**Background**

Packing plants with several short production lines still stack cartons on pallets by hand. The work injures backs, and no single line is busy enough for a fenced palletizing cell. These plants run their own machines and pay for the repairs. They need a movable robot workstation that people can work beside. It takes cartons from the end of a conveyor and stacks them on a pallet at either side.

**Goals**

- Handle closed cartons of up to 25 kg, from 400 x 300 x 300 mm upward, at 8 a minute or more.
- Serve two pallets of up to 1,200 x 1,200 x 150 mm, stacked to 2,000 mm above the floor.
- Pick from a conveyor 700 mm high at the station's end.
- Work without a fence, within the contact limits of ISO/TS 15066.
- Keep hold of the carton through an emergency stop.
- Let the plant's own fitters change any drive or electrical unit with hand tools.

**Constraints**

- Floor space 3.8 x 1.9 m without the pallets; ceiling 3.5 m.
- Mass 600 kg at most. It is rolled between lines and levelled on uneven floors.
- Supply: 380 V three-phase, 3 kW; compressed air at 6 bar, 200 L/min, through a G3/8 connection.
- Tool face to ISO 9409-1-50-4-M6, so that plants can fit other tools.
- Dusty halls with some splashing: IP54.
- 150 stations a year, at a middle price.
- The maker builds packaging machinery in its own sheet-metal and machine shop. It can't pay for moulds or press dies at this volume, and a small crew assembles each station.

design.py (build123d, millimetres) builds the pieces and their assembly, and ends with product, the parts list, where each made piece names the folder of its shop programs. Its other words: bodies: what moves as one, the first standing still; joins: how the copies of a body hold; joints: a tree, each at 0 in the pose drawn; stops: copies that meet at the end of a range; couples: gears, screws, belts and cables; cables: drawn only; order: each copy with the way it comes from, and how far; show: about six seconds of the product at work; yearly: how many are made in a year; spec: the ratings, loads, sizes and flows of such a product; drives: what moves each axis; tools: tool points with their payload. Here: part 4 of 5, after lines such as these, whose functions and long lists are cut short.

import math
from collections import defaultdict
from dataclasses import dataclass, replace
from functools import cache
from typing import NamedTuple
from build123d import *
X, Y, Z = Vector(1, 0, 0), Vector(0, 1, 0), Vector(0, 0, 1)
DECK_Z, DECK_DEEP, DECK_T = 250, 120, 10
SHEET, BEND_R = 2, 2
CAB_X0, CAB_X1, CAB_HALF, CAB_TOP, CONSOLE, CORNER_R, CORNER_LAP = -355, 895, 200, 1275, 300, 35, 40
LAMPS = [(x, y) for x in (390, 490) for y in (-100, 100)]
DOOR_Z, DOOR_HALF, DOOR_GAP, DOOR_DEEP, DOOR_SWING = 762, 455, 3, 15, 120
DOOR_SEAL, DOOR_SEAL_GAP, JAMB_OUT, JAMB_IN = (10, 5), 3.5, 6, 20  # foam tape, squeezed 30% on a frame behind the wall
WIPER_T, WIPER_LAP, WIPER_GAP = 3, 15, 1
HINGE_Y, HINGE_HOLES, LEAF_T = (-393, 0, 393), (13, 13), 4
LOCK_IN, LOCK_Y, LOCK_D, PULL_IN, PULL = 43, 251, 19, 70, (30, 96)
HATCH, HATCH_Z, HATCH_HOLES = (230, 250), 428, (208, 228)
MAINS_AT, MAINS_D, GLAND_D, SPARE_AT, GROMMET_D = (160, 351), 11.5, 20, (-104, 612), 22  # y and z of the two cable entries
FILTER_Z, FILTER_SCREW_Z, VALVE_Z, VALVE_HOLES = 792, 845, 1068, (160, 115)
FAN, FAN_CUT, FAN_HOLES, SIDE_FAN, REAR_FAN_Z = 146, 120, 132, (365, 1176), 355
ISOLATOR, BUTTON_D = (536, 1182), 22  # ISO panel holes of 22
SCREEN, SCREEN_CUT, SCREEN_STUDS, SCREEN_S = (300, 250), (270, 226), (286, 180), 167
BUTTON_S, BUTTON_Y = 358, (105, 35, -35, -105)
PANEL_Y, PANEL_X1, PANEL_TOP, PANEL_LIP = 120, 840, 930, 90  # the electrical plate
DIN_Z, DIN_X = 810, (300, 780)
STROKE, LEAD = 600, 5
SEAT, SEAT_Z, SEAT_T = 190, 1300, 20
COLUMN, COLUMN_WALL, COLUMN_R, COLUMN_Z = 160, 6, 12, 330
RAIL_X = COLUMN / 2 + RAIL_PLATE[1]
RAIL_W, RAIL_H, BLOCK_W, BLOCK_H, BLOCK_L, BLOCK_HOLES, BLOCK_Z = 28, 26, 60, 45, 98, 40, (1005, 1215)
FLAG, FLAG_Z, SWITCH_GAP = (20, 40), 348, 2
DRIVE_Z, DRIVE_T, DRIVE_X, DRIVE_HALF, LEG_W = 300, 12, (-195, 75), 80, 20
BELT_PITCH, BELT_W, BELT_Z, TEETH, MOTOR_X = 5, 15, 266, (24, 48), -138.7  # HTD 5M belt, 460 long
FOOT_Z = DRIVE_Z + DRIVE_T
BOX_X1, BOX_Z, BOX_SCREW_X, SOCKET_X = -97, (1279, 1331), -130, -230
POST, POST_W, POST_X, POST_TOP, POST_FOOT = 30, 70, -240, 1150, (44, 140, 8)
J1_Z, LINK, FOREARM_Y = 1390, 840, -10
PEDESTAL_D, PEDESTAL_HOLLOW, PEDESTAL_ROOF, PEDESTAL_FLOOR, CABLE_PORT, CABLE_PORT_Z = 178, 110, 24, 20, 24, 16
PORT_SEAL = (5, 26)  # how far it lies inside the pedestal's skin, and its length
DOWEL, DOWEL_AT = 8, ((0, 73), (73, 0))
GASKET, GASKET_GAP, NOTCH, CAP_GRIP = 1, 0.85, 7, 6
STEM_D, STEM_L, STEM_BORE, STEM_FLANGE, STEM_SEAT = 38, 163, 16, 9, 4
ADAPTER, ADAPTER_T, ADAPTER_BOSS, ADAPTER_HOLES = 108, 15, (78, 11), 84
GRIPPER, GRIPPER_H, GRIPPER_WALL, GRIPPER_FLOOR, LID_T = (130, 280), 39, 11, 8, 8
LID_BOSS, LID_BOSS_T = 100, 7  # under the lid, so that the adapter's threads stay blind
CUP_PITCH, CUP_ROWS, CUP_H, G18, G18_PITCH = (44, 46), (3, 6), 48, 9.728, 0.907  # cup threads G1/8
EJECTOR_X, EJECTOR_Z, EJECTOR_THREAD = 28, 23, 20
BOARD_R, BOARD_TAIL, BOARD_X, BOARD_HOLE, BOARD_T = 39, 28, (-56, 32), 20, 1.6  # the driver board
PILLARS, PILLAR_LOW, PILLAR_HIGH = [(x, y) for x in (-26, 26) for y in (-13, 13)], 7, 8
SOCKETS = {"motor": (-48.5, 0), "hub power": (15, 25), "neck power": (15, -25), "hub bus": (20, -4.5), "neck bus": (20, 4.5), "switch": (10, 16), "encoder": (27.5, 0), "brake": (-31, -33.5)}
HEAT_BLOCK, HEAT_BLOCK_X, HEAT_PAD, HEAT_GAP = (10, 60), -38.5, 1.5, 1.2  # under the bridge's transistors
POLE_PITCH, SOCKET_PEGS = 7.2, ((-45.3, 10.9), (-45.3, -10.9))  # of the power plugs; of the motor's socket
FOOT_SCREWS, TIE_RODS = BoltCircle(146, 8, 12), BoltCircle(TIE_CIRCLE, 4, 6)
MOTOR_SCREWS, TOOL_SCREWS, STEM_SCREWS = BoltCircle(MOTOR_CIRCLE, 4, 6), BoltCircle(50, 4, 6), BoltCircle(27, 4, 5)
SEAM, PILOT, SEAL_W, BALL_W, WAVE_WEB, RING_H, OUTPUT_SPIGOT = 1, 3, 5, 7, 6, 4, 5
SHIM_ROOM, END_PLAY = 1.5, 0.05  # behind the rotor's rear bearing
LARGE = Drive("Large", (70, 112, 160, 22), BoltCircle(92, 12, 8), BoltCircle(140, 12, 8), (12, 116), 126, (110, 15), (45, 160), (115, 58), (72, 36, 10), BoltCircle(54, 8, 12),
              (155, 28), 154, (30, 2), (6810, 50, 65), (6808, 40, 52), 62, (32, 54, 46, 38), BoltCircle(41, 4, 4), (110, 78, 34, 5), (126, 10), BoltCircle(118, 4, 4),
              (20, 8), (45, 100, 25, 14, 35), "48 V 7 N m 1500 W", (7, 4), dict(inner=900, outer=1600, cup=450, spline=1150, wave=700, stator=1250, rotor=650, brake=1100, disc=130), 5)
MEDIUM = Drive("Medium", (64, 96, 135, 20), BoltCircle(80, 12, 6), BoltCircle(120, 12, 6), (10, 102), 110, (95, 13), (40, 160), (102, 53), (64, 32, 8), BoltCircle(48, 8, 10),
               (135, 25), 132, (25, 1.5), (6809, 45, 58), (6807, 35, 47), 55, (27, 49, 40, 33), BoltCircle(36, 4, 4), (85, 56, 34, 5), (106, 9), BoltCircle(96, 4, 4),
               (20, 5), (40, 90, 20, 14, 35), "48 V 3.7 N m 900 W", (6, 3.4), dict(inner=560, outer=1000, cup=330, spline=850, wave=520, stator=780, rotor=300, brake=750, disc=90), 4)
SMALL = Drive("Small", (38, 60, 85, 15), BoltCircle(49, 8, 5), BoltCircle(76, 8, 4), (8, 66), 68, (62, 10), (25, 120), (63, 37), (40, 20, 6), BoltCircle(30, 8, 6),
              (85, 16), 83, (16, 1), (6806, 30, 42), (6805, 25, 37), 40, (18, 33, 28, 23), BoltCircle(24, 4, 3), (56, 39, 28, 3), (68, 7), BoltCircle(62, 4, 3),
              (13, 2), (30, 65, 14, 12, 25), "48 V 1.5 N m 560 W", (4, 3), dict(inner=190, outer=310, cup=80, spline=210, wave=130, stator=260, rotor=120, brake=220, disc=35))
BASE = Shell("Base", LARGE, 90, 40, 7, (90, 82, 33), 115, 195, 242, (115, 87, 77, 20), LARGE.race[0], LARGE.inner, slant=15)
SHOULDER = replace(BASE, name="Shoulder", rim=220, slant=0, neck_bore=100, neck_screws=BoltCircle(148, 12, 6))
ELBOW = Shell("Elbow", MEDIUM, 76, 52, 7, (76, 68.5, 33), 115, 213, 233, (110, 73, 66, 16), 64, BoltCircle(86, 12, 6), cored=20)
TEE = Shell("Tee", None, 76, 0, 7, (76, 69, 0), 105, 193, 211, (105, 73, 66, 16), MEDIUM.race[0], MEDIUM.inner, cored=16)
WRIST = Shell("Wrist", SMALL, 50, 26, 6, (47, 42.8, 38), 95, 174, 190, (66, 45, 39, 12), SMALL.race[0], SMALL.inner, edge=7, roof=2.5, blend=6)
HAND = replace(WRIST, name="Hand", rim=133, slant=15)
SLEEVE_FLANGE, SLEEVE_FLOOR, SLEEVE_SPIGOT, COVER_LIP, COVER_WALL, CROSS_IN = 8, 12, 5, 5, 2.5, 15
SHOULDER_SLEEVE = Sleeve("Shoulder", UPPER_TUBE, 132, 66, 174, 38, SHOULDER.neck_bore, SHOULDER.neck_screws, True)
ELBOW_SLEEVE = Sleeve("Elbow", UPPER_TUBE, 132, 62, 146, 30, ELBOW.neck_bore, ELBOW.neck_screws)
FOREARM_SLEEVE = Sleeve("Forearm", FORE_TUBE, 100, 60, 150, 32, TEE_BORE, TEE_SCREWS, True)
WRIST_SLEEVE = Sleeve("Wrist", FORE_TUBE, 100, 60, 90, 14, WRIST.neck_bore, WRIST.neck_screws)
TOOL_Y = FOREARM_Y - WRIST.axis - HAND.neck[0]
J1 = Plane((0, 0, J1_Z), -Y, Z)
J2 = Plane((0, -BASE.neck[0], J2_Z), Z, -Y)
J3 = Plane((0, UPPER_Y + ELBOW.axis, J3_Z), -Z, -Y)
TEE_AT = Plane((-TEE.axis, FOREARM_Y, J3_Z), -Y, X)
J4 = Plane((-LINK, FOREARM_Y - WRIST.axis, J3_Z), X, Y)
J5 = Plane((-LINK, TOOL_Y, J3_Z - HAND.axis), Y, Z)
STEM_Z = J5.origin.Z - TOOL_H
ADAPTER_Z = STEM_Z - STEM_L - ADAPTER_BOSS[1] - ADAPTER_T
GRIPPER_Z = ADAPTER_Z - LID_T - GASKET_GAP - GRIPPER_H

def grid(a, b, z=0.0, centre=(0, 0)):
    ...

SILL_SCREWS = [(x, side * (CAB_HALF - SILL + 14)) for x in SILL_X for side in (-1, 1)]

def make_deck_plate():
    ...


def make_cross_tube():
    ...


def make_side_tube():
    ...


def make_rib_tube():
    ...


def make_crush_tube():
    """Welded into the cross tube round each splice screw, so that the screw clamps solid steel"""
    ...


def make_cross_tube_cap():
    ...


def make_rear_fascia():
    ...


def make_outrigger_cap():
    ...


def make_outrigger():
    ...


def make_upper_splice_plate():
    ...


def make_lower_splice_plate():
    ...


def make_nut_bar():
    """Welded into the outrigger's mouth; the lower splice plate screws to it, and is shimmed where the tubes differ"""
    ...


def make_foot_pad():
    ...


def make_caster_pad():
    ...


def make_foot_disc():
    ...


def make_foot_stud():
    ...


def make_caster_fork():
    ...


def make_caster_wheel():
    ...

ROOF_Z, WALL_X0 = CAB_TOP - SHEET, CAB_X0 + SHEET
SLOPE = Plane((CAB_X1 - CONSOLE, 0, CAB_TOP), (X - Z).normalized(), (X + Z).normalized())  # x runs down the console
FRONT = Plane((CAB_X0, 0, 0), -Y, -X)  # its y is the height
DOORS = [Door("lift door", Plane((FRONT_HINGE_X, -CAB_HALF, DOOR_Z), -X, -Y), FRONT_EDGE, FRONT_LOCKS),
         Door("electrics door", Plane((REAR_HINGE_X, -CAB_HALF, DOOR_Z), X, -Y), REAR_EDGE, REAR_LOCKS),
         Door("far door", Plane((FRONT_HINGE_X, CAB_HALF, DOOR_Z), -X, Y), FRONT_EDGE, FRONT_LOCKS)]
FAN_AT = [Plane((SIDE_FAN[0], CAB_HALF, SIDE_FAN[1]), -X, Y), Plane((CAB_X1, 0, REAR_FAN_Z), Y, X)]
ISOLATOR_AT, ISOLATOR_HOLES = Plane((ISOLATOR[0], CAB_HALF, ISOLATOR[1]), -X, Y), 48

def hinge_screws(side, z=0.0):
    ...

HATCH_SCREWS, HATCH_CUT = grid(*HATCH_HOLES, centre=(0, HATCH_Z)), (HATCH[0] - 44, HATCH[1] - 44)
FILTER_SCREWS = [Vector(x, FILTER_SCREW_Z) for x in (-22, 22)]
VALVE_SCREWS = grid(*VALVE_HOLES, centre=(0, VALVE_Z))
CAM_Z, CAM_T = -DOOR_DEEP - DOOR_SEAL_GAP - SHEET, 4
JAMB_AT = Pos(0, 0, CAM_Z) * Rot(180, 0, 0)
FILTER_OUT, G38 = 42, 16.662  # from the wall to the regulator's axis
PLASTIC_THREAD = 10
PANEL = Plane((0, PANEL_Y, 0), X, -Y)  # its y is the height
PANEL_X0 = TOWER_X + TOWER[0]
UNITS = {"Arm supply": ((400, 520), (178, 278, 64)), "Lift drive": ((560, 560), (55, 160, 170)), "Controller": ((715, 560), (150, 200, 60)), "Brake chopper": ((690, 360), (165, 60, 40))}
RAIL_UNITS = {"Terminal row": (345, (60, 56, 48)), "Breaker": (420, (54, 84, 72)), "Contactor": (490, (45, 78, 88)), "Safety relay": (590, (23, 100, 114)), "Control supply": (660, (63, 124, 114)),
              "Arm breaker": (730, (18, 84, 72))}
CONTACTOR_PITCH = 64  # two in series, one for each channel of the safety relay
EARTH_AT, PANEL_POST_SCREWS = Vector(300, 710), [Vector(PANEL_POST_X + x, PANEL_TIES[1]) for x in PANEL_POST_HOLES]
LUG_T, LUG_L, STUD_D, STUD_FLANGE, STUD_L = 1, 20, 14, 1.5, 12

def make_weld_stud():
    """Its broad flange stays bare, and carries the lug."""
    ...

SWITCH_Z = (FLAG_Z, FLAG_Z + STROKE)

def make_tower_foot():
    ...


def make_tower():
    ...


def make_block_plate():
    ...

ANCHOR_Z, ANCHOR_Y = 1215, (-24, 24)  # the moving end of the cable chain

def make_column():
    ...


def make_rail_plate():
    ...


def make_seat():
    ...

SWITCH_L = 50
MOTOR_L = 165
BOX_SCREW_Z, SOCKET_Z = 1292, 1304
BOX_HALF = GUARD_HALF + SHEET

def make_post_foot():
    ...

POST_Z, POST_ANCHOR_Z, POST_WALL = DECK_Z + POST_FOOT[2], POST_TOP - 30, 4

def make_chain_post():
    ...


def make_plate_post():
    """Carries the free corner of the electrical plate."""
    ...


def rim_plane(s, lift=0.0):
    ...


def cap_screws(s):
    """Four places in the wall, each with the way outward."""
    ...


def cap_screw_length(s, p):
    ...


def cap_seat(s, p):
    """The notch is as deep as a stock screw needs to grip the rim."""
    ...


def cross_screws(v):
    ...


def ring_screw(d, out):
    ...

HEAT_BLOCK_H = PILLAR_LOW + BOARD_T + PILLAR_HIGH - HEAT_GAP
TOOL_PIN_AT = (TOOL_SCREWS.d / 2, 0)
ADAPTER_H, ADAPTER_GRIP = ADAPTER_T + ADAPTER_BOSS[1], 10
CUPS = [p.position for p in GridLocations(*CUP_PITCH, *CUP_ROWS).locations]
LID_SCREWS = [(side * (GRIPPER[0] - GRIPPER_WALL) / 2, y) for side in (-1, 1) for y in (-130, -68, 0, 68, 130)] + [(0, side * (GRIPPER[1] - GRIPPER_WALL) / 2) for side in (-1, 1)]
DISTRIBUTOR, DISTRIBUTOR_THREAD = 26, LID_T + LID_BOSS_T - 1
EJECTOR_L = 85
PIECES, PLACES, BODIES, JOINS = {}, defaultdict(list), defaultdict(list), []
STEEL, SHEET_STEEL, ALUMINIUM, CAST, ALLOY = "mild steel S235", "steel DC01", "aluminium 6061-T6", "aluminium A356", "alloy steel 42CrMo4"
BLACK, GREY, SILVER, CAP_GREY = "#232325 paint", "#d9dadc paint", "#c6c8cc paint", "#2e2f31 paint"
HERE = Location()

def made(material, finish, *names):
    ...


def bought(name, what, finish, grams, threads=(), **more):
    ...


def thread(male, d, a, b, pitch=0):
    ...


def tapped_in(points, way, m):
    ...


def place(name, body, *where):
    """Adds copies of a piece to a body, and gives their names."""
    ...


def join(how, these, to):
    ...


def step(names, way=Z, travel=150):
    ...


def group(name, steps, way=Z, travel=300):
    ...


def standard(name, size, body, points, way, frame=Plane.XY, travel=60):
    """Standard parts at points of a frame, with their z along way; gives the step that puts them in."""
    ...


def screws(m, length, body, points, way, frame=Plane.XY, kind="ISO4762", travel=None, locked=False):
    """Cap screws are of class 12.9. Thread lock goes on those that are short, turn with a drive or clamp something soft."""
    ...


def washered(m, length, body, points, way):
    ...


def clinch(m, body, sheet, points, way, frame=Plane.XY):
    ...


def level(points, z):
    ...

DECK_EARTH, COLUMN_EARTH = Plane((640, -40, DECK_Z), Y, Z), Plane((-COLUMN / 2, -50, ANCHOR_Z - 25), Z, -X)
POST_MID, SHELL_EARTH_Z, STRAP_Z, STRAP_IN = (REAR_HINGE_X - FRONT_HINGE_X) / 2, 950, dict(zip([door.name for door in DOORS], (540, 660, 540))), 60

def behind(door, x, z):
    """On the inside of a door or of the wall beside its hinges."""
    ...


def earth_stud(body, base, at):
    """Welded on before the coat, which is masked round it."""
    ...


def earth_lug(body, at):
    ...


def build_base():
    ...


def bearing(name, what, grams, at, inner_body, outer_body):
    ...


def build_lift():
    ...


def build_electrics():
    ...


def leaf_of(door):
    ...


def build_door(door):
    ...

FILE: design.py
def build_cabinet():
    made(SHEET_STEEL, GREY, "Door wall", "Far wall", "Front wall", "Rear wall", "Console", "Roof", "Front door", "Rear door", "Front door frame", "Rear door frame", "Hatch")
    made("rubber NBR", "black rubber", "Hatch gasket", "Column wiper")
    for name in ("Front door seal", "Rear door seal"):
        bought(name, "self-adhesive EPDM foam tape {} x {}, cut to length".format(*DOOR_SEAL), "black rubber", 20, material="foam")
    hinge, lock, regulator = "surface hinge 44 x 42 with 120 degree stop", "quarter-turn cam lock M19 with O-ring, for a square key", "filter regulator with gauge and screwed bowl, 10 bar"
    bought("Hinge wall leaf", hinge, "chrome", 25)
    bought("Hinge door leaf", hinge, "chrome", 22)
    bought("Lock housing", lock, "chrome", 25, [thread(True, LOCK_D, (0, 0, 0), (0, 0, CAM_Z + 0.2), 1)])
    bought("Lock insert", lock, "chrome", 22, [thread(False, 5, (0, 0, CAM_Z - CAM_T + 0.3), (0, 0, CAM_Z + 9))])
    bought("Lock cam", "cam 39 mm for a quarter-turn lock", "zinc steel", 18)
    bought("Lock nut", "panel nut M19 x 1", "zinc steel", 8, [thread(False, LOCK_D, (0, 0, -SHEET), (0, 0, -SHEET - 5), 1)])
    bought("Button nut", "panel nut M22 x 1", "black plastic", 3, [thread(False, BUTTON_D, (0, 0, -SHEET), (0, 0, -SHEET - 5), 1)])
    bought("Door pull", "snap-in recessed pull 30 x 96", "black plastic", 14, material="PA6")
    bought("Grommet", "blind rubber grommet for a hole of 22", "black rubber", 4, material="rubber")  # pierced on site for the line's signal cable
    bought("Cable gland", "cable gland M20 x 1.5 with strain relief, for 7 to 13 mm", "black plastic", 12, [thread(True, GLAND_D, (0, 0, -SHEET), (0, 0, 6), 1.5)])
    bought("Gland nut", "lock nut M20 x 1.5 for a cable gland", "black plastic", 3, [thread(False, GLAND_D, (0, 0, 0), (0, 0, 5), 1.5)])
    bought("Filter regulator", regulator, "black plastic", 380, [thread(False, 34, (0, -20, FILTER_OUT), (0, -11, FILTER_OUT), 1.5), thread(False, G38, (26, 0, FILTER_OUT), (14, 0, FILTER_OUT), 1.337)])
    bought("Filter bowl", regulator, "white plastic", 70, [thread(True, 34, (0, -20, FILTER_OUT), (0, -14, FILTER_OUT), 1.5)])
    bought("Valve block", "solenoid valve block 24 V 3 W: shut-off, latching valve for the ejectors, pressure switch", "aluminium", 900, tapped_in(grid(*VALVE_HOLES, -SHEET), Z * -8, 4))
    bought("Filter fan", "filter fan 24 V 5 W, 120 mm", "#a9abae plastic", 420, tapped_in(grid(FAN_HOLES, FAN_HOLES), Z * PLASTIC_THREAD, 4))
    bought("Isolator", "rotary isolator switch 3 poles 400 V 25 A", "red plastic", 190, tapped_in(grid(ISOLATOR_HOLES, ISOLATOR_HOLES), Z * PLASTIC_THREAD, 4))
    bought("Touchscreen", "touchscreen panel 12 inch 24 V 15 W", "#141416 plastic", 2200, [thread(True, 4, p, p - Z * 10) for p in grid(*SCREEN_STUDS[::-1])])
    neck = [thread(True, BUTTON_D, (0, 0, 0), (0, 0, -14), 1)]
    devices = {"Halt button": ("push button", "#8c1a16"), "Start button": ("push button", "#3f9a5a"), "Reset button": ("push button", "#c9c25a"), "Stop button": ("emergency stop button, two channels,", "#d8141a"),
               "Pilot lamp": ("flush pilot lamp", "#7d8083"), "Tool socket": ("panel socket, 8 poles,", "#1b1b1d")}
    for name, (what, colour) in devices.items():
        bought(name, f"{what} 22 mm, 24 V", f"{colour} plastic", 45, neck)
    frame = "frame"
    walls = {name: place(name, frame, HERE) for name in ("Door wall", "Far wall", "Front wall", "Rear wall", "Console", "Roof")}
    sides = walls["Door wall"] + walls["Far wall"]
    join("weld", walls["Front wall"] + walls["Rear wall"] + walls["Console"] + walls["Roof"], sides)  # TIG, ground flush
    join("weld", walls["Console"], walls["Rear wall"] + walls["Roof"])
    join("weld", walls["Roof"], walls["Front wall"])
    steps, lugs = [], []
    for wall, side in zip(sides, (-1, 1)):
        doors = [door for door in DOORS if door.plane.z_dir.Y * side > 0]
        nuts = [clinch(6, frame, [wall], level([p for p in SILL_SCREWS if p[1] * side > 0], DECK_Z + SHEET), Z)]
        nuts += [clinch(4, frame, [wall], hinge_screws(-1, -SHEET), -Z, door.plane) for door in doors]
        jambs = [place(f"{leaf_of(door)} frame", frame, door.plane.location * JAMB_AT)[0] for door in doors]
        join("weld", jambs, [wall])  # stitched, and sealed with seam paste
        earths = [behind(door, -POST_MID, STRAP_Z[door.name]) for door in doors] + [behind(doors[0], -POST_MID, SHELL_EARTH_Z)] * (side < 0)
        lugs += [one for at in earths for one in earth_lug(frame, at)]
        steps += group(f"side {side}", [step([wall]), *nuts, *[earth_stud(frame, [wall], at) for at in earths], step(jambs, Y * -side, 60)], Y * side)
    steps += group("front", [step(walls["Front wall"]), clinch(4, frame, walls["Front wall"], level(HATCH_SCREWS + FILTER_SCREWS, -SHEET), -Z, FRONT)], -X)
    steps = group("cabinet shell", [*steps, step(walls["Rear wall"], X), step(walls["Console"], SLOPE.z_dir), step(walls["Roof"])]) + lugs
    for plane in FAN_AT:
        steps += [step(place("Filter fan", frame, plane), plane.z_dir, 70), screws(4, 10, frame, grid(FAN_HOLES, FAN_HOLES, -SHEET), -Z, plane, "ISO7380")]
    steps += [step(place("Isolator", frame, ISOLATOR_AT), Y, 80), screws(4, 10, frame, grid(ISOLATOR_HOLES, ISOLATOR_HOLES, -SHEET), -Z, ISOLATOR_AT, "ISO7380"),
              step(place("Touchscreen", frame, SLOPE.location * Pos(SCREEN_S, 0, 0)), SLOPE.z_dir, 70),
              standard("Nut M4", "ISO4032 M4", frame, grid(*SCREEN_STUDS[::-1], -SHEET, (SCREEN_S, 0)), -Z, SLOPE, 20)]
    buttons = [SLOPE.location * Pos(BUTTON_S, y, 0) for y in BUTTON_Y]
    lamps = [Pos(*p, CAB_TOP) for p in LAMPS]
    steps += [step([place(name, frame, at)[0] for name, at in zip(devices, buttons)], SLOPE.z_dir, 60), step(place("Button nut", frame, *buttons), -SLOPE.z_dir, 50),
              step(place("Pilot lamp", frame, *lamps), Z, 60), step(place("Button nut", frame, *lamps), -Z, 50)]
    on_front = lambda x, z: FRONT.location * Pos(x, z, 0)
    steps += [step(place("Valve block", frame, on_front(0, VALVE_Z)), X, 60), screws(4, 8, frame, VALVE_SCREWS, Z, FRONT, "ISO7380"),
              step(place("Grommet", frame, on_front(-SPARE_AT[0], SPARE_AT[1])), -X, 20),
              *[step(place(name, frame, on_front(-MAINS_AT[0], MAINS_AT[1])), way, 120) for name, way in (("Cable gland", X), ("Gland nut", -X))]]
    for door in DOORS:
        steps += build_door(door)
    steps = group("cabinet", steps, Z, 1100) + washered(6, 20, frame, level(SILL_SCREWS, DECK_Z - DECK_T), -Z)
    for side, at in ((1, Pos(0, 0, ROOF_Z - WIPER_T)), (-1, Pos(0, 0, ROOF_Z) * Rot(180, 0, 0))):
        wiper = place("Column wiper", frame, at)
        join("glue", wiper, walls["Roof"])
        steps.append(step(wiper, Y * side, 80))
    steps += [step(place("Filter regulator", frame, on_front(0, FILTER_Z)) + place("Filter bowl", frame, on_front(0, FILTER_Z)), -X, 40),
              screws(4, 8, frame, [p + Z * 2 for p in FILTER_SCREWS], Z, FRONT, "ISO7380")]
    steps += [step(place(name, frame, on_front(0, HATCH_Z) * Pos(0, 0, z)), -X, 30) for name, z in (("Hatch gasket", (GASKET_GAP - GASKET) / 2), ("Hatch", GASKET_GAP))]
    return steps + [screws(4, 8, frame, [p + Z * (SHEET + GASKET_GAP) for p in HATCH_SCREWS], Z, FRONT, "ISO7380")]


def list_drive(d):
    """The pieces of one size of joint."""
    n, g = d.name, d.grams
    made(ALLOY, "blackened steel", f"{n} output flange")
    made(ALLOY, "steel", f"{n} rotor shaft")
    made(ALUMINIUM, "aluminium", f"{n} gear case", f"{n} motor housing", f"{n} end shield", f"{n} cable tube")
    race = "crossed roller bearing {0} x {2} x {3}, sealed, with mounting holes".format(*d.race)
    gear = "strain wave gear set, cup type, size {}, {}:1".format(*d.gear)
    motor, holder = f"frameless servo motor {d.motor[0]} x {d.motor[2]}, {d.rating}", f"spring-applied disc brake {d.brake[1]} N m, 48 V 10 W"
    bought(f"{n} bearing inner ring", race, "steel", g["inner"])
    bought(f"{n} bearing outer ring", race, "steel", g["outer"], [t for c in (d.outer, d.keepers) if c.m for t in tapped_in(c.at(SEAM), Z * d.race[3], c.m)])
    bought(f"{n} flexspline", gear, "steel", g["cup"])
    bought(f"{n} circular spline", gear, "blackened steel", g["spline"])
    bought(f"{n} wave generator", gear, "steel", g["wave"])
    bought(f"{n} stator", motor, "copper", g["stator"])
    bought(f"{n} rotor", motor, "blackened steel", g["rotor"])
    bought(f"{n} brake", holder, "blackened steel", g["brake"], tapped_in(level(PILLARS, d.brake_top), Z * -6.5, 3))
    bought(f"{n} brake disc", holder, "steel", g["disc"])
    bought(f"{n} shaft seal", f"lip seal {d.front[1]} x {d.seal} x {SEAL_W - 0.5}, NBR", "black rubber", 8, material="rubber NBR")
    bought(f"{n} shim pack", f"steel shim rings for the outer ring of a bearing of {d.rear[2]}, in steps of {END_PLAY}", "steel", 4)
    bought(f"{n} motor encoder ring", f"magnetic encoder ring, bore {d.shaft[3] - 1}, 17 bit", "dark grey plastic", 12)
    bought(f"{n} output encoder ring", f"magnetic absolute encoder ring, bore {d.tube[0]}, 20 bit, on a steel hub", "blackened steel", 25, [thread(False, 2, ring_screw(d, 0), ring_screw(d, 9))])


def build_output(d, at, link):
    """Bearing, flange and cable tube on the link that the housing turns against."""
    n, out = d.name, at.z_dir
    flange, tube = place(f"{n} output flange", link[0], at), place(f"{n} cable tube", link[0], at)
    join("glue", tube, flange)
    return [step(place(f"{n} bearing inner ring", link[0], at) + place(f"{n} bearing outer ring", link[1], at), out, 40),
            step(flange, out, 50), screws(d.inner.m, d.lengths[0], link[0], d.inner.at(d.cup_foot - d.inner.m - 0.5), Z, at),
            step(tube, out, d.gear_top)]


def build_drive(s, at, link, spinner):
    """All that goes into the housing from the cap's end. The faces round the gear are closed with liquid gasket."""
    d, out, case = s.drive, at.z_dir, link[1]
    n, put = d.name, lambda name, body=case: place(f"{d.name} {name}", body, at)
    ball = lambda size, z: bearing(f"Bearing {size[0]}", "ball bearing {}-2RS, {} x {} x 7".format(*size), size[2] - 10, at.location * Pos(0, 0, z), spinner, case)
    can, coil, seal, shaft, magnets, ring_, brake_ = put("motor housing"), put("stator"), put("shaft seal"), put("rotor shaft", spinner), put("rotor", spinner), put("motor encoder ring", spinner), put("brake") + put("brake disc", spinner)
    front, rear, far_ring = ball(d.front, d.front_z), ball(d.rear, d.rear_z), put("output encoder ring", link[0])
    join("glue", coil, can)
    join("press", seal, can)
    join("glue", magnets + ring_, shaft)
    join("press", front[:1] + rear[:1] + brake_[1:], shaft)
    sink, keepers = [], []
    if d.keeper:  # the two larger sizes; a wrist is held by hand, and its board loses 1.5 W
        keepers = [screws(d.keeper, 4 * d.keeper, case, d.keepers.at(d.web_top), Z, at, travel=s.top, locked=True)]
        bar, pad_ = (place(name, case, at.location * Pos(HEAT_BLOCK_X, 0, d.brake_top + z)) for name, z in (("Heat block", 0), ("Thermal pad", HEAT_BLOCK_H)))
        join("glue", bar, brake_[:1])  # heat-conducting epoxy
        join("glue", pad_, bar)
        sink = [step(bar, out, 20), step(pad_, out, 20)]
    on_pillars = lambda name, z: step(place(name, case, *[at.location * Pos(*p, z) for p in PILLARS]), out, 20)
    motor = [
        step(can), step(seal, -out, 20),
        *group(f"{spinner} shaft", [step(shaft), step(front, -out, 30), step(magnets, out, 110), step(rear, out, 50)], out, 100),
        step(coil, out, 110), step(put("shim pack"), out, 50), step(put("end shield"), out, 50), step(brake_, out, 40),
        screws(d.shield_screws.m, d.lengths[4], case, d.shield_screws.at(d.brake_top), Z, at),
        step(put("wave generator", spinner), -out, 30), screws(d.wave_screws.m, d.lengths[3], spinner, d.wave_screws.at(d.gear_top - PILOT - WAVE_WEB), -Z, at, travel=45, locked=True),
        step(ring_, out, 20), on_pillars("Low pillar", d.brake_top), *sink]
    return [
        *keepers, step(put("gear case"), out, s.top), step(put("flexspline", link[0]), out, s.top),
        screws(d.boss_screws.m, d.lengths[2], link[0], d.boss_screws.at(d.cup_foot + d.boss[2]), Z, at, travel=s.top, locked=True),
        step(put("circular spline"), out, s.top), *group(f"{spinner} motor", motor, out, s.top),
        screws(d.outer.m, d.lengths[1], case, d.outer.at(d.gear_top + d.can[1]), Z, at, travel=s.top),
        step(place("Encoder reader", case, at.location * Pos(0, 0, d.reader_z)), out, 60), on_pillars("High pillar", d.reader_z + BOARD_T),
        *group(f"{spinner} output ring", [step(far_ring), screws(2, 8, link[0], [ring_screw(d, 8)], Y, at, "ISO4026")], out, 60),
        step(place("Driver board", case, at.location * Pos(0, 0, d.board_z)), out, 60), screws(3, 6, case, level(PILLARS, d.board_z + BOARD_T), Z, at)]


def build_cap(s, at, body):
    made("PA12", CAP_GREY, f"{s.name} cap")
    made("rubber NBR", "black rubber", f"{s.name} gasket")
    steps = [step(place(f"{s.name} gasket", body, at.location * rim_plane(s, (GASKET_GAP - GASKET) / 2).location), at.z_dir, 110), step(place(f"{s.name} cap", body, at), at.z_dir, 110)]
    for length in sorted({cap_screw_length(s, p) for p, _ in cap_screws(s)}):
        steps.append(screws(3, length, body, [cap_seat(s, p) for p, _ in cap_screws(s) if cap_screw_length(s, p) == length], Z, at, travel=110, locked=True))
    return steps


def neck_of(s, at):
    return Plane(at.from_local_coords((s.neck[0], 0, s.axis)), at.z_dir, at.x_dir)


def build_link(name, body, root, near, s, at, far):
    """A carbon tube between a covered sleeve at root and the sleeve on the far housing."""
    made(ALUMINIUM, CAP_GREY, f"{near.name} sleeve", f"{far.name} sleeve")
    made("PA12", CAP_GREY, f"{near.name} cone cover")
    end, out = neck_of(s, at), root.z_dir
    tube = place(name, body, root.location * Pos(0, 0, SLEEVE_FLOOR))
    sleeves = place(f"{near.name} sleeve", body, root), place(f"{far.name} sleeve", body, end)
    join("glue", sleeves[0] + sleeves[1], tube)  # epoxy, in a jig
    steps = [step(place(f"{s.name} housing", body, at)), step(sleeves[1], -out, 30), screws(far.screws.m, 25 if far.screws.m == 6 else 20, body, far.screws.at(SLEEVE_FLOOR), Z, end, travel=80),
             step(tube, -out, 80), step(sleeves[0], -out, 80)]
    for v, plane in ((near, root), (far, end)):
        steps += [screws(6, 12, body, [way * (v.collar / 2) + Z * (v.length - CROSS_IN)], way, plane, "ISO4026") for way in cross_screws(v)]
    steps = group(name.lower(), steps, out, 60)
    for side in (1, -1):
        half = screws(near.screws.m, 20, body, [p for p in near.screws.at(SLEEVE_FLANGE) if p.X * side > 0], Z, root)
        steps.append({"put": half["put"], "path": [list(out * 30), list(root.x_dir * (side * 200))]})
    for turn, side in ((0, 1), (180, -1)):
        steps += [step(place(f"{near.name} cone cover", body, root.location * Rot(0, 0, turn)), root.y_dir * side, 100),
                  screws(3, 10, body, [(0, side * (near.base / 2 - 1.5), SLEEVE_FLANGE / 2)], Y * side, root, "ISO7380")]
    return steps


def build_arm():
    made(ALUMINIUM, SILVER, "Pedestal")
    made(CAST, SILVER, *[f"{s.name} housing" for s in (BASE, SHOULDER, ELBOW, TEE, WRIST, HAND)])
    made(ALUMINIUM, "aluminium", "Tool flange", "Heat block")
    bought("Thermal pad", f"thermal gap pad {HEAT_PAD} mm, 3 W/mK, insulating, self-adhesive", "grey rubber", 2, material="silicone")
    made("FR4", "green", "Driver board")
    bought("Upper arm tube", "roll-wrapped carbon fibre tube 116 x 106, cut to length and drilled", "#222224 paint", 1620, material="carbon fibre")
    bought("Forearm tube", "roll-wrapped carbon fibre tube 84 x 76, cut to length and drilled", "#222224 paint", 1010, material="carbon fibre")
    bought("Encoder reader", "read head for two magnetic encoder rings, 3.3 V, SPI", "green plastic", 10)
    for name, height in (("Low pillar", PILLAR_LOW), ("High pillar", PILLAR_HIGH)):
        bought(name, f"hexagon spacer M3 x {height}, male and female", "brass", round(0.17 * height, 1), [thread(True, 3, (0, 0, 0), (0, 0, -5.5)), thread(False, 3, (0, 0, height), (0, 0, height - 5.5))])
    for d in (LARGE, MEDIUM, SMALL):
        list_drive(d)
    steps = [standard("Seat dowel", "ISO2338 8x20", "column", level(DOWEL_AT, SEAT_Z - 11), Z), step(place("Pedestal", "column", Pos(0, 0, SEAT_Z))),
             screws(12, 40, "column", FOOT_SCREWS.at(SEAT_Z + PEDESTAL_FLOOR), Z, travel=130)]
    join("press", ["Seat dowel-1", "Seat dowel-2"], ["Seat-1"])
    bought("Port seal", "permanently soft silicone putty for cable entries", "grey rubber", 15, material="silicone")
    port_seal = place("Port seal", "column", Pos(PORT_SEAL[0] - PEDESTAL_D / 2, 0, SEAT_Z + CABLE_PORT_Z))
    join("glue", port_seal, ["Pedestal-1"])  # it sticks by itself
    steps.append(step(port_seal, -X, 60))
    socket = Plane((SOCKET_X, -BOX_HALF, SOCKET_Z), X, -Y)
    steps += group("cable box", [step(place("Cable box", "column", Pos(0, 0, BOX_Z[1]))), step(place("Tool socket", "column", socket), -Y, 60), step(place("Button nut", "column", socket), Y, 50)], Z, 60)
    steps += [screws(4, 8, "column", [(BOX_SCREW_X, side * BOX_HALF, BOX_SCREW_Z)], Y * side, kind="ISO7380") for side in (-1, 1)]
    for s, at, link, spinner in ((BASE, J1, ("column", "turret"), "base rotor"), (SHOULDER, J2, ("turret", "upper arm"), "shoulder rotor")):
        steps += [*build_output(LARGE, at, link), step(place(f"{s.name} housing", link[1], at), at.z_dir, 230), *build_drive(s, at, link, spinner)]
    steps += build_link("Upper arm tube", "upper arm", neck_of(SHOULDER, J2), SHOULDER_SLEEVE, ELBOW, J3, ELBOW_SLEEVE)
    for s, at, link, spinner, carried in ((ELBOW, J3, ("forearm", "upper arm"), "elbow rotor", ("Tee housing", TEE_AT)), (WRIST, J4, ("wrist", "forearm"), "wrist rotor", ("Hand housing", J5)),
                                          (HAND, J5, ("tool", "wrist"), "tool rotor", ("Tool flange", Pos(-LINK, TOOL_Y, STEM_Z)))):
        steps += group(f"{spinner} output", [step(place(carried[0], link[0], carried[1])), *build_output(s.drive, at, link)], -at.z_dir, 220)
        steps += build_drive(s, at, link, spinner)
        if s is ELBOW:
            steps += build_link("Forearm tube", "forearm", Plane(TEE_AT.origin, Y, -X), FOREARM_SLEEVE, WRIST, J4, WRIST_SLEEVE)
    return steps


def build_tool():
    made(ALUMINIUM, "aluminium", "Stem", "Gripper adapter", "Gripper body", "Gripper lid")
    made("rubber NBR", "black rubber", "Gripper gasket")
    bought("Air distributor", "bulkhead air distributor M14 x 1, with sealing ring, three ports for 6 mm hose and a vacuum switch 12 V", "brass", 60, [thread(True, 14, (0, 0, 0), (0, 0, DISTRIBUTOR_THREAD), 1)])
    # 200 L/min lose 1.8 bar in the 6 m of hose, so the ejectors are of the kind that works at 4 bar.
    bought("Ejector", "multistage vacuum ejector cartridge M20 with O-ring, 100 L/min at 4 bar", "#4a4c50 plastic", 30, [thread(True, EJECTOR_THREAD, (0, 0, 0), (0, 0, -GRIPPER_WALL), 1.5)])
    bought("Cup fitting", "cup fitting G1/8 with sealing ring and flow-sensing check valve", "#8f9194 plastic", 28, [thread(True, G18, (0, 0, 0), (0, 0, GRIPPER_FLOOR - 1), G18_PITCH)])
    bought("Suction cup", "bellows suction cup 33 mm, NBR", "#9fa1a4 rubber", 6, material="rubber NBR")
    tool, lid_z = "tool", ADAPTER_Z - LID_T
    axis = Plane((-LINK, TOOL_Y, 0))
    at = lambda z, x=0, y=0: Pos(-LINK + x, TOOL_Y + y, z)
    fittings, cups = (place(name, tool, *[at(GRIPPER_Z, p.X, p.Y) for p in CUPS]) for name in ("Cup fitting", "Suction cup"))
    JOINS.extend([a, b, "press"] for a, b in zip(cups, fittings))  # the rubber neck is stretched over the fitting's barb
    join("press", ["Tool dowel-1"], ["Tool flange-1"])
    gripper = [
        step(place("Gripper body", tool, at(GRIPPER_Z))),
        step(place("Ejector", tool, *[at(GRIPPER_Z + EJECTOR_Z, side * EJECTOR_X, GRIPPER[1] / 2) * Rot(-90, 0, 0) for side in (-1, 1)]), Y, 100),
        step(fittings, -Z, 20), step(cups, -Z, 20), step(place("Gripper gasket", tool, at(GRIPPER_Z + GRIPPER_H + (GASKET_GAP - GASKET) / 2)), Z, 20),
        *group("lid", [step(place("Gripper lid", tool, at(lid_z))), step(place("Air distributor", tool, at(lid_z - LID_BOSS_T)), -Z, 20)], Z, 40),
        screws(4, 16, tool, level(LID_SCREWS, ADAPTER_Z), Z, axis, "ISO10642")]
    return [
        standard("Tool dowel", "ISO2338 6x14", tool, [(*TOOL_PIN_AT, STEM_Z + 7)], -Z, axis), step(place("Stem", tool, at(STEM_Z)), -Z, 30),
        screws(6, 16, tool, TOOL_SCREWS.at(STEM_Z - STEM_FLANGE), -Z, axis), step(place("Gripper adapter", tool, at(ADAPTER_Z)), -Z, 30),
        screws(5, 20, tool, STEM_SCREWS.at(STEM_Z - STEM_L - STEM_SEAT - ADAPTER_GRIP), -Z, axis, travel=45),
        *group("gripper", gripper, -Z, 40), screws(6, 16, tool, grid(ADAPTER_HOLES, ADAPTER_HOLES, ADAPTER_Z + ADAPTER_T - 6.5), Z, axis)]


CAPPED = ((BASE, J1, "turret"), (SHOULDER, J2, "upper arm"), (ELBOW, J3, "upper arm"), (TEE, TEE_AT, "forearm"), (WRIST, J4, "forearm"), (HAND, J5, "wrist"))
ORDER = build_base() + build_lift() + build_electrics() + build_cabinet() + build_arm() + build_tool() + [s for capped in CAPPED for s in build_cap(*capped)]

# ---------------------------------------------------------------- Motion
# name, housing, where, on, moves, axis, range, speed, rated and peak torque. Rated: motor x ratio x 0.75, or the gear's limit if that is less.
# The ranges are the controller's: no rotary joint has a hard stop.
# Stretched out level with 25 kg and the tool plumb, as it works, the shoulder holds 760 N m and the elbow 320; the far corner of a pallet's first layer needs 104 degrees of the shoulder.
AXES = [("base", BASE, J1, "column", "turret", Z, (-180, 180), 120, 800, 1140), ("shoulder", SHOULDER, J2, "turret", "upper arm", Y, (-120, 120), 100, 800, 1140),
        ("elbow", ELBOW, J3, "upper arm", "forearm", Y, (-60, 240), 120, 440, 640), ("wrist", WRIST, J4, "forearm", "wrist", Y, (-180, 180), 180, 135, 200),
        ("tool", HAND, J5, "wrist", "tool", Z, (-180, 180), 180, 135, 200)]


def hinge(name, on, moves, at, axis, **more):
    return {"name": name, "type": "hinge", "on": on, "moves": moves, "at": list(Vector(at)), "axis": list(axis), **more}


JOINTS = [{"name": "lift", "type": "slide", "on": "frame", "moves": "column", "at": [RAIL_X + RAIL_H / 2, 0, sum(BLOCK_Z) / 2], "axis": [0, 0, 1], "range": [0, STROKE]},
          hinge("lift screw", "frame", "lift screw", (0, 0, FOOT_Z), Z), hinge("lift motor", "frame", "lift motor", (MOTOR_X, 0, DRIVE_Z), Z)]
STOPS = [{"joint": "lift", "at": at, "between": ["Nut carrier-1", f"Buffer-{k}"]} for k, at in ((1, 0), (2, STROKE))]
COUPLES = [{"follows": "lift screw", "drive": "lift", "ratio": -360 / LEAD, "between": ["Ball screw-1", "Ball nut-1"], "unit": True},
           {"follows": "lift motor", "drive": "lift screw", "between": ["Motor pulley-1", "Screw pulley-1"], "belt": "Lift belt-1"}]
DRIVES = [{"joint": "lift", "by": ["Lift motor-1", "Lift motor shaft-1"], "rated": 3000, "peak": 6000, "speed": 100, "brake": True}]

for k, (name, s, at, on, moves, axis, span, speed, rated, peak) in enumerate(AXES):
    d, housed = s.drive, moves if s.drive is LARGE else on
    of = lambda piece: f"{d.name} {piece}-{sum(other[1].drive is d for other in AXES[:k + 1])}"
    JOINTS += [hinge(name, on, moves, at.origin, axis, range=list(span)), hinge(f"{name} rotor", housed, f"{name} rotor", at.from_local_coords((0, 0, d.stack_z)), axis)]
    COUPLES.append({"follows": f"{name} rotor", "drive": name, "ratio": d.gear[1] * (1 if housed == moves else -1), "between": [of("wave generator"), of("flexspline")], "unit": True})
    DRIVES.append({"joint": name, "by": [of("stator"), of("rotor")], "rated": rated, "peak": peak, "speed": speed, "brake": True})
# Nothing locks the shoulder: it has its whole range with the arm stretched over a pallet, and over the cabinet the controller keeps the arm clear
next(joint for joint in JOINTS if joint["name"] == "shoulder")["after"] = {"base": 90, "elbow": 90}
for k, door in enumerate(DOORS):
    locks = [f"{door.name} lock {n}" for n in (1, 2)]
    JOINTS.append(hinge(door.name, "frame", door.name, door.plane.from_local_coords((0, 0, LEAF_T)), -door.plane.y_dir, range=[0, DOOR_SWING], after={lock: 90 for lock in locks}))
    JOINTS += [hinge(lock, door.name, lock, door.plane.from_local_coords(at[:2]), door.plane.z_dir, range=[0, 90], holds_by=[f"Lock insert-{2 * k + n}", f"Lock housing-{2 * k + n}"])
               for n, lock, at in zip((1, 2), locks, door.locks)]
    STOPS.append({"joint": door.name, "at": DOOR_SWING, "between": [f"Hinge door leaf-{3 * k + 1}", f"Hinge wall leaf-{3 * k + 1}"]})


def pose(seconds, lift, base, shoulder, elbow, tool):
    """The wrist keeps the gripper level."""
    return {"move": {"lift": lift, "base": base, "shoulder": shoulder, "elbow": elbow, "wrist": -shoulder - elbow, "tool": tool}, "seconds": seconds}


SHOW = [pose(1.2, 0, 0, -45, -5, 0), pose(1, 100, 30, -15, 5, 20), pose(1.3, 100, 100, -55, 5, 80), pose(1.3, 300, 40, -10, 5, 20),
        pose(2, 600, -85, -25, 20, -95), pose(2, 0, 0, 0, 0, 0)]

# ---------------------------------------------------------------- Cables and hoses
class Wide(NamedTuple):
    """A corner that is rounded as widely as its neighbours allow."""

    at: tuple


def cable(d, finish, *way):
    """Runs through the corners given, each rounded; the name of a body stands before the corners that it carries."""
    corners = []
    for item in way:
        if isinstance(item, str):
            body = item
        else:
            corners.append((body, Vector(item.at), math.inf) if isinstance(item, Wide) else (body, Vector(item), 6 * d))
    points = [p for _, p, _ in corners]
    runs = [b - a for a, b in zip(points, points[1:])]
    leads = [0] + [math.tan(math.radians(a.get_angle(b)) / 2) for a, b in zip(runs, runs[1:])] + [0]
    room = [run.length / (a + b + 1e-9) for run, a, b in zip(runs, leads, leads[1:])]
    through = []
    for k, (body, p, most) in enumerate(corners):
        r = min(most, 0.99 * min(room[max(k - 1, 0):k + 1]))
        before, after = runs[max(k - 1, 0)].normalized(), runs[min(k, len(runs) - 1)].normalized()
        ends = [(p - before * (r * leads[k]), before), (p + after * (r * leads[k]), after)] if leads[k] > 1e-3 else [(p, after)]
        through += [[body, [round(c, 2) for c in at], [round(c, 3) for c in along]] for at, along in ends]
    return {"d": d, "finish": finish, "through": through}


class Strand(NamedTuple):
    """One line of the arm's loom: where it lies in a joint's tube, where it rises beside the motor, and its socket."""

    finish: str
    lane: tuple
    riser: float
    socket: str = ""
    pole: float = 0


HOSE_D, BUS_D, SIGNAL_D, RED, DARK, VIOLET, BLUE, ORANGE, LIGHT, EARTH = 6, 3, 5, "red rubber", "black rubber", "#6a3d9a rubber", "blue plastic", "orange rubber", "grey rubber", "#9bb52a rubber"
AIR, PLUS, MINUS, BUS = Strand(BLUE, (0, 0), 0), Strand(RED, (0, 5.3), -6, "power", 0.5), Strand(DARK, (-4.6, 2.6), -11, "power", -0.5), Strand(VIOLET, (0, -4.8), 9, "bus")
CHAIN_D, SPARE_LANE = 19, (2.6, -4.6)
CHAIN_X, CHAIN_LOOP_Z, DUCT_Y, DUCT_Z, TERMINAL_Y = (POST_X + POST / 2 + 13, -COLUMN / 2 - 13), 730, -125, 295, PANEL_Y - 22


def local(at, *points):
    return [at.from_local_coords(Vector(p)) for p in points]


def over_board(s, d):
    return s.drive.board_z + BOARD_T + min(4 * d + 2, 21)


def plug(s, name, d, pole=0):
    """Down into a socket on the driver board."""
    x, y = SOCKETS[name]
    return [(x + pole * POLE_PITCH, y, z) for z in (over_board(s, d), s.drive.board_z + BOARD_T)]


def hub_end(s, at, strand, d):
    """Out of the joint's tube and, unless it is the hose, to the board."""
    return local(at, (*strand.lane, over_board(s, d)), *(plug(s, f"hub {strand.socket}", d, strand.pole) if strand.socket else []))


def neck_end(s, at, strand, d, beyond=None):
    """From the neck up beside the motor and, unless it is the hose, to the board. beyond: the joint whose tube lies in line with the neck."""
    r = (s.drive.can[0] / 2 + s.r - s.wall) / 2
    _, y, z = at.to_local_coords(beyond.from_local_coords(strand.lane)) if beyond else (0, -strand.lane[1], s.axis + strand.lane[0])
    rise = [(math.sqrt(r * r - y * y), y, z), (math.sqrt(r * r - strand.riser ** 2), strand.riser, over_board(s, d))]
    return local(at, *rise, *(plug(s, f"neck {strand.socket}", d, strand.pole) if strand.socket else []))


def loop(dx, dy):
    """The hanging loop, from anchor to anchor."""
    x0, x1, z = CHAIN_X[0] - dx, CHAIN_X[1] + dx, CHAIN_LOOP_Z - dx
    return ["frame", (x0, dy, POST_ANCHOR_Z - 20), Wide((x0, dy, z)), "column", Wide((x1, dy, z)), (x1, dy, ANCHOR_Z - 20)]


def up_the_chain(dx, dy):
    """From the post's top through the loop into the black box."""
    (x0, x1), side = CHAIN_X, -POST_W / 2 - 20
    return ["frame", (POST_X + dx, side - dy, POST_TOP + 30 - dy), (x0 - dx, dy, POST_TOP + 30 - dy), *loop(dx, dy), (x1 + dx, dy, ANCHOR_Z + 28), (x1 + dx - 22, dy, ANCHOR_Z + 66)]


def to_the_post(source, dx, dy, clear=0):
    """From a unit, along the deck on the doors' side. clear: it first rises so far, and steps forward of the units below."""
    z, y = DUCT_Z + dx, DUCT_Y - dy
    down = [(*source[:2], source[2] + clear), (source[0], 10, source[2] + clear), (source[0], 10, z)] if clear else [(*source[:2], z)]
    return ["frame", source, *down, (source[0], y, z), (POST_X + dx, y, z), (POST_X + dx, -POST_W / 2 - 20 - dy, z)]


def terminal(name, end, dx=0.0, y=TERMINAL_Y):
    """On the top (1) or bottom (-1) of a unit on the electrical plate."""
    (x, z), (_, h, _) = UNITS[name] if name in UNITS else ((RAIL_UNITS[name][0], DIN_Z), RAIL_UNITS[name][1])
    return x + dx, y, z + end * h / 2


def spans(strand, sizes, source):
    """A strand's way from the cabinet to the last joint, in five spans."""
    dx, dy = strand.lane[1], -strand.lane[0]
    port_z, elbow_z = SEAT_Z + CABLE_PORT_Z - dx, -TEE.neck[0] - strand.lane[1]
    first = [*source(dx, dy), *up_the_chain(dx, dy), (CHAIN_X[1] + dx - 22, dy, port_z), (dx, dy, port_z), "turret", *hub_end(BASE, J1, strand, sizes[0])]
    second = ["turret", *neck_end(BASE, J1, strand, sizes[1], J2)[::-1], "upper arm", *hub_end(SHOULDER, J2, strand, sizes[1])]
    third = ["upper arm", *neck_end(SHOULDER, J2, strand, sizes[2])[::-1], *neck_end(ELBOW, J3, strand, sizes[2])]
    fourth = ["upper arm", *hub_end(ELBOW, J3, strand, sizes[3])[::-1], "forearm", *local(J3, (*strand.lane, elbow_z)), *neck_end(WRIST, J4, strand, sizes[3])]
    fifth = ["forearm", *hub_end(WRIST, J4, strand, sizes[4])[::-1], "wrist", *neck_end(HAND, J5, strand, sizes[4], J4)]
    return first, second, third, fourth, fifth


def joint_leads(s, at, body):
    """Motor, brake and encoders to the joint's own board."""
    d, lead = s.drive, s.drive.leads[0]
    riser, socket = -min(d.can[0] / 2 + 34, s.r + s.bulge - s.wall - 3), Vector(SOCKETS["brake"])
    top = d.board_z + BOARD_T + 3.2 * lead
    motor = [(2.5 - d.motor[0] / 2, 0, d.lead_z), (riser, 0, d.lead_z), (riser, 0, top), *[(SOCKETS["motor"][0] + (6 if d is SMALL else 0), 0, z) for z in (top, d.board_z + BOARD_T)]]
    coil = [socket + Z * d.brake_top] if socket.length < d.can[0] / 2 else [p + Z * (d.brake_top - 4) for p in (socket.normalized() * (d.can[0] / 2), socket)]
    edge, y = BOARD_X[1], 11
    reader = [(edge - 1.5, y, d.reader_z + BOARD_T), *[(edge + 1.5, y, z) for z in (d.board_z - 2, over_board(s, 2))], *plug(s, "encoder", 2)]
    return [cable(size, finish, body, *local(at, *way)) for size, finish, way in ((lead, ORANGE, motor), (2, DARK, [*coil, socket + Z * d.board_z]), (2, LIGHT, reader))]


def arm_cables():
    wires = [s.drive.leads[1] for s in (BASE, SHOULDER, ELBOW, WRIST, HAND)]
    cables = []
    for strand, sizes, source in ((PLUS, wires, terminal("Arm breaker", 1)), (MINUS, wires, terminal("Arm supply", -1, -15)), (BUS, [BUS_D] * 5, terminal("Controller", -1, 66))):
        cables += [cable(d, strand.finish, *way) for d, way in zip(sizes, spans(strand, sizes, lambda dx, dy: to_the_post(source, dx, dy, clear=30 * (strand is PLUS))))]
    valve = FRONT.from_local_coords((-40, VALVE_Z - 45, -24))
    from_valve = lambda *_: ["frame", valve, (valve.X, valve.Y, 560), (valve.X, -POST_W / 2 - 20, 560), (POST_X, -POST_W / 2 - 20, 560)]
    lid = J5.to_local_coords(Vector(-LINK, TOOL_Y, ADAPTER_Z - 1)).Z
    # A push-in union parts the hose under each cap, so that the board comes off; it is drawn in one length
    hose = [item for way in spans(AIR, [HOSE_D] * 5, from_valve) for item in way] + [*hub_end(HAND, J5, AIR, HOSE_D), "tool", *local(J5, (0, 0, lid))]
    switch = local(J5, *plug(HAND, "switch", 2)[::-1], (0, 4.5, over_board(HAND, 2)))
    cables += [cable(HOSE_D, BLUE, *hose), cable(2, LIGHT, "wrist", *switch, "tool", *local(J5, (0, 4.5, lid)))]
    gripper = Plane((-LINK, TOOL_Y, GRIPPER_Z + EJECTOR_Z))
    for side in (-1, 1):  # from the distributor to each ejector
        way = Vector(side * math.cos(math.radians(30)), math.sin(math.radians(30)))
        cables.append(cable(HOSE_D, BLUE, "tool", *local(gripper, way * (DISTRIBUTOR / 2), way * (EJECTOR_X / abs(way.X)), (side * EJECTOR_X, GRIPPER[1] / 2 - EJECTOR_L))))
    return cables + [lead for s, at, body in CAPPED if s.drive for lead in joint_leads(s, at, body)]


def jumper(d, finish, a, b, z):
    """Between two terminals, by a level run at that height."""
    return cable(d, finish, "frame", a, (*a[:2], z), (*b[:2], z), b)


def from_controller(dx, z, *way):
    """Out of the controller's top, forward of the rail's units, up to that height and on."""
    x, y, top = terminal("Controller", 1, dx, PANEL_Y - 40)
    return cable(SIGNAL_D, LIGHT, "frame", (x, y, top), (x, y, top + 40), (x, -20, top + 40), (x, -20, z), *way)


def cabinet_cables():
    (inlet_y, inlet_z), top, bottom = MAINS_AT, lambda *a: terminal(a[0], 1, *a[1:]), lambda *a: terminal(a[0], -1, *a[1:])
    back, row, stud = (ISOLATOR[0], CAB_HALF - 60, ISOLATOR[1]), top("Terminal row"), PANEL.from_local_coords(EARTH_AT + (LUG_L, 0, 3))
    under_console = lambda s, y: local(SLOPE, (s, y, -90), (s, y, -42))
    link_from, link_to, between = bottom("Contactor", -17), top("Contactor", CONTACTOR_PITCH + 17), top("Contactor", CONTACTOR_PITCH / 2)[:2]
    cables = [
        cable(MAINS_D, DARK, "frame", (CAB_X0 - 6, inlet_y, inlet_z), (ISOLATOR[0], inlet_y, inlet_z), (ISOLATOR[0], inlet_y, ISOLATOR[1] - 18)),
        cable(9, DARK, "frame", back, (back[0], row[1], back[2]), (back[0], row[1], 1000), (*row[:2], 1000), row),
        cable(4, EARTH, "frame", bottom("Terminal row"), (*row[:2], stud.Z + 30), (row[0], stud.Y, stud.Z), stud),
        jumper(8, DARK, bottom("Terminal row", 18), bottom("Breaker"), 735), jumper(8, DARK, top("Breaker", 10), top("Contactor"), 885),
        jumper(6, DARK, top("Breaker", -12), top("Control supply", -15), 915), jumper(8, DARK, bottom("Contactor", CONTACTOR_PITCH - 17), top("Arm supply", 10), 700),
        cable(8, DARK, "frame", link_from, (*link_from[:2], 735), (*between, 735), (*between, 885), (*link_to[:2], 885), link_to),
        cable(7, DARK, "frame", bottom("Contactor", CONTACTOR_PITCH - 6), top("Lift drive", -12)),
        *[jumper(4, LIGHT, bottom("Contactor", dx + 5, y), bottom("Safety relay", -5, y), 735) for dx, y in ((0, 80), (CONTACTOR_PITCH, TERMINAL_Y))],  # coil and mirror contact of each
        jumper(4, LIGHT, top("Safety relay", 5, 70), top("Control supply", -15, 70), 892), jumper(5, LIGHT, bottom("Control supply"), top("Controller", -10), 705),
        jumper(4, LIGHT, bottom("Safety relay", 6), top("Controller", -55), 720), jumper(5, LIGHT, top("Lift drive", 15, 75), top("Controller", -66, 75), 690),
        jumper(7, DARK, bottom("Arm supply", 40), bottom("Brake chopper"), 290), jumper(4, RED, top("Arm supply", 60, 62), bottom("Arm breaker"), 712),
        jumper(4, "yellow rubber", bottom("Safety relay", 0, 40), top("Lift drive", 0, -10), 700), jumper(5, DARK, bottom("Terminal row", 26, 93), top("Lift drive", -20, 50), 680)]
    for d, finish, dx in ((8, ORANGE, -12), (6, LIGHT, 12)):  # the lift's motor and brake; its encoder
        x, y, z = terminal("Lift drive", -1, dx, 0)
        low, plug_z = DUCT_Z + 35 + dx / 2, DRIVE_Z + 112
        cables.append(cable(d, finish, "frame", (x, y, z), (x, y, low), (x, DUCT_Y, low), (MOTOR_X + dx, DUCT_Y, low), (MOTOR_X + dx, DUCT_Y, FOOT_Z + MOTOR_L + 40),
                            (MOTOR_X + dx, 110, FOOT_Z + MOTOR_L + 40), (MOTOR_X + dx, 110, plug_z), (MOTOR_X + dx, 56, plug_z)))
    relay, stop = top("Safety relay", -8, 28), under_console(BUTTON_S, BUTTON_Y[-1])
    cables.append(cable(SIGNAL_D, "yellow rubber", "frame", relay, (*relay[:2], stop[0].Z), *stop))
    cables += [from_controller(dx, way[0].Z - 70, *way) for dx, way in zip((40, 46, 52), [under_console(BUTTON_S, y) for y in BUTTON_Y])]
    cables.append(from_controller(-46, 1000, *under_console(SCREEN_S - 40, -60)))
    cables += [from_controller(-40 + 6 * k, 1040 + 8 * k, (x, y, 1040 + 8 * k), (x, y, CAB_TOP - 42)) for k, (x, y) in enumerate(LAMPS)]
    switch_x, fan_y = RAIL_X + FLAG[1] + SWITCH_GAP + SWITCH_L, CAB_HALF - 45
    cables.append(from_controller(-16, SWITCH_Z[1], (PANEL_X0 + 40, 0, SWITCH_Z[1]), (switch_x, 0, SWITCH_Z[1])))
    low = terminal("Controller", -1, -30, PANEL_Y - 50)
    cables += [cable(SIGNAL_D, LIGHT, "frame", low, (*low[:2], 420), (low[0], -70, 420), (PANEL_X0 + 80, -70, SWITCH_Z[0]), (PANEL_X0 + 40, 0, SWITCH_Z[0]), (switch_x, 0, SWITCH_Z[0])),
               cable(4, LIGHT, "frame", (low[0] + 60, *low[1:]), (low[0] + 60, low[1], 425), (low[0] + 60, 30, 425), (CAB_X1 - 90, 50, REAR_FAN_Z + 50), (CAB_X1 - 45, 50, REAR_FAN_Z + 50)),
               from_controller(-10, 1100, (SIDE_FAN[0] + 50, -20, SIDE_FAN[1] - 50), (SIDE_FAN[0] + 50, fan_y, SIDE_FAN[1] - 50)),
               from_controller(-4, VALVE_Z + 38, (PANEL_X0 + 60, DUCT_Y, VALVE_Z + 38), (CAB_X0 + 68, DUCT_Y, VALVE_Z + 38), (CAB_X0 + 68, -35, VALVE_Z + 38), (CAB_X0 + 40, -35, VALVE_Z + 38))]
    outlet, inlet = FRONT.from_local_coords((0, FILTER_Z, -14)), FRONT.from_local_coords((0, VALVE_Z - 45, -24))
    dx, dy = SPARE_LANE
    socket = [(CHAIN_X[1] + dx - 22, dy, SOCKET_Z + 8), (SOCKET_X, dy, SOCKET_Z), (SOCKET_X, 42 - BOX_HALF, SOCKET_Z)]
    return cables + [cable(8, BLUE, "frame", outlet, outlet + X * 35, outlet + (35, 0, 90), inlet - Z * 60, inlet),
                     cable(4, LIGHT, *to_the_post(terminal("Controller", -1, 72), dx, dy), *up_the_chain(dx, dy), *socket),
                     cable(CHAIN_D, "black plastic", *loop(0, 0))]


def earth_wires():
    """From the terminal row to deck, shell and column, and a strap across each door's hinges."""
    end = lambda at, more=0, up=0: at.from_local_coords((LUG_L + more, 0, STUD_FLANGE + 3 + up))
    shell, dx, dy = behind(DOORS[0], -POST_MID, SHELL_EARTH_Z), -SPARE_LANE[0], SPARE_LANE[1]
    to_deck, to_shell, to_column = terminal("Terminal row", -1, -20, 93), terminal("Terminal row", 1, -20, 93), terminal("Terminal row", -1, -10, 93)
    over = end(COLUMN_EARTH, 52)
    ways = [["frame", to_deck, (*to_deck[:2], 745), (to_deck[0], 15, 745), (to_deck[0], 15, end(DECK_EARTH).Z), end(DECK_EARTH, 35), end(DECK_EARTH)],
            ["frame", to_shell, (*to_shell[:2], end(shell, 60).Z), (to_shell[0], end(shell, 60, 45).Y, end(shell, 60).Z), end(shell, 60, 45), end(shell, 20), end(shell)],
            [*to_the_post(to_column, dx, dy, clear=-35), *up_the_chain(dx, dy)[:-2], (CHAIN_X[1] + dx, dy, over.Z), over, end(COLUMN_EARTH)]]
    for door in DOORS:
        wall, leaf = (behind(door, x, STRAP_Z[door.name]) for x in (-POST_MID, STRAP_IN))
        ways.append(["frame", end(wall), end(wall, 15), end(wall, 70, 45), door.name, end(leaf, 70, 45), end(leaf, 15), end(leaf)])
    return [cable(4, EARTH, *way) for way in ways]


CABLES = cabinet_cables() + earth_wires() + arm_cables()

def copies(name, piece):
    return [where * piece for where in PLACES[name]]


if __name__ == "__main__":
    assembly = Compound(children=[
        *copies("Deck plate", make_deck_plate()),  # Deck plate
        *copies("Cross tube", make_cross_tube()),  # Cross tube
        *copies("Side tube", make_side_tube()),  # Side tube
        *copies("Rib tube", make_rib_tube()),  # Rib tube
        *copies("Cross tube cap", make_cross_tube_cap()),  # Cross tube cap
        *copies("Rear fascia", make_rear_fascia()),  # Rear fascia
        *copies("Foot pad", make_foot_pad()),  # Foot pad
        *copies("Caster pad", make_caster_pad()),  # Caster pad
        *copies("Outrigger", make_outrigger()),  # Outrigger
        *copies("Outrigger cap", make_outrigger_cap()),  # Outrigger cap
        *copies("Upper splice plate", make_upper_splice_plate()),  # Upper splice plate
        *copies("Lower splice plate", make_lower_splice_plate()),  # Lower splice plate
        *copies("Crush tube", make_crush_tube()),  # Crush tube
        *copies("Nut bar", make_nut_bar()),  # Nut bar
        *copies("Weld stud", make_weld_stud()),  # Weld stud
        *copies("Foot disc", make_foot_disc()),  # Foot disc
        *copies("Foot stud", make_foot_stud()),  # Foot stud
        *copies("Caster fork", make_caster_fork()),  # Caster fork
        *copies("Caster wheel", make_caster_wheel()),  # Caster wheel
        *copies("Tower", make_tower()),  # Tower
        *copies("Tower foot", make_tower_foot()),  # Tower foot
        *copies("Block plate", make_block_plate()),  # Block plate
        *copies("Chain post", make_chain_post()),  # Chain post
        *copies("Plate post", make_plate_post()),  # Plate post
        *copies("Post foot", make_post_foot()),  # Post foot
        *copies("Column", make_column()),  # Column
        *copies("Rail plate", make_rail_plate()),  # Rail plate
        *copies("Seat", make_seat()),  # Seat
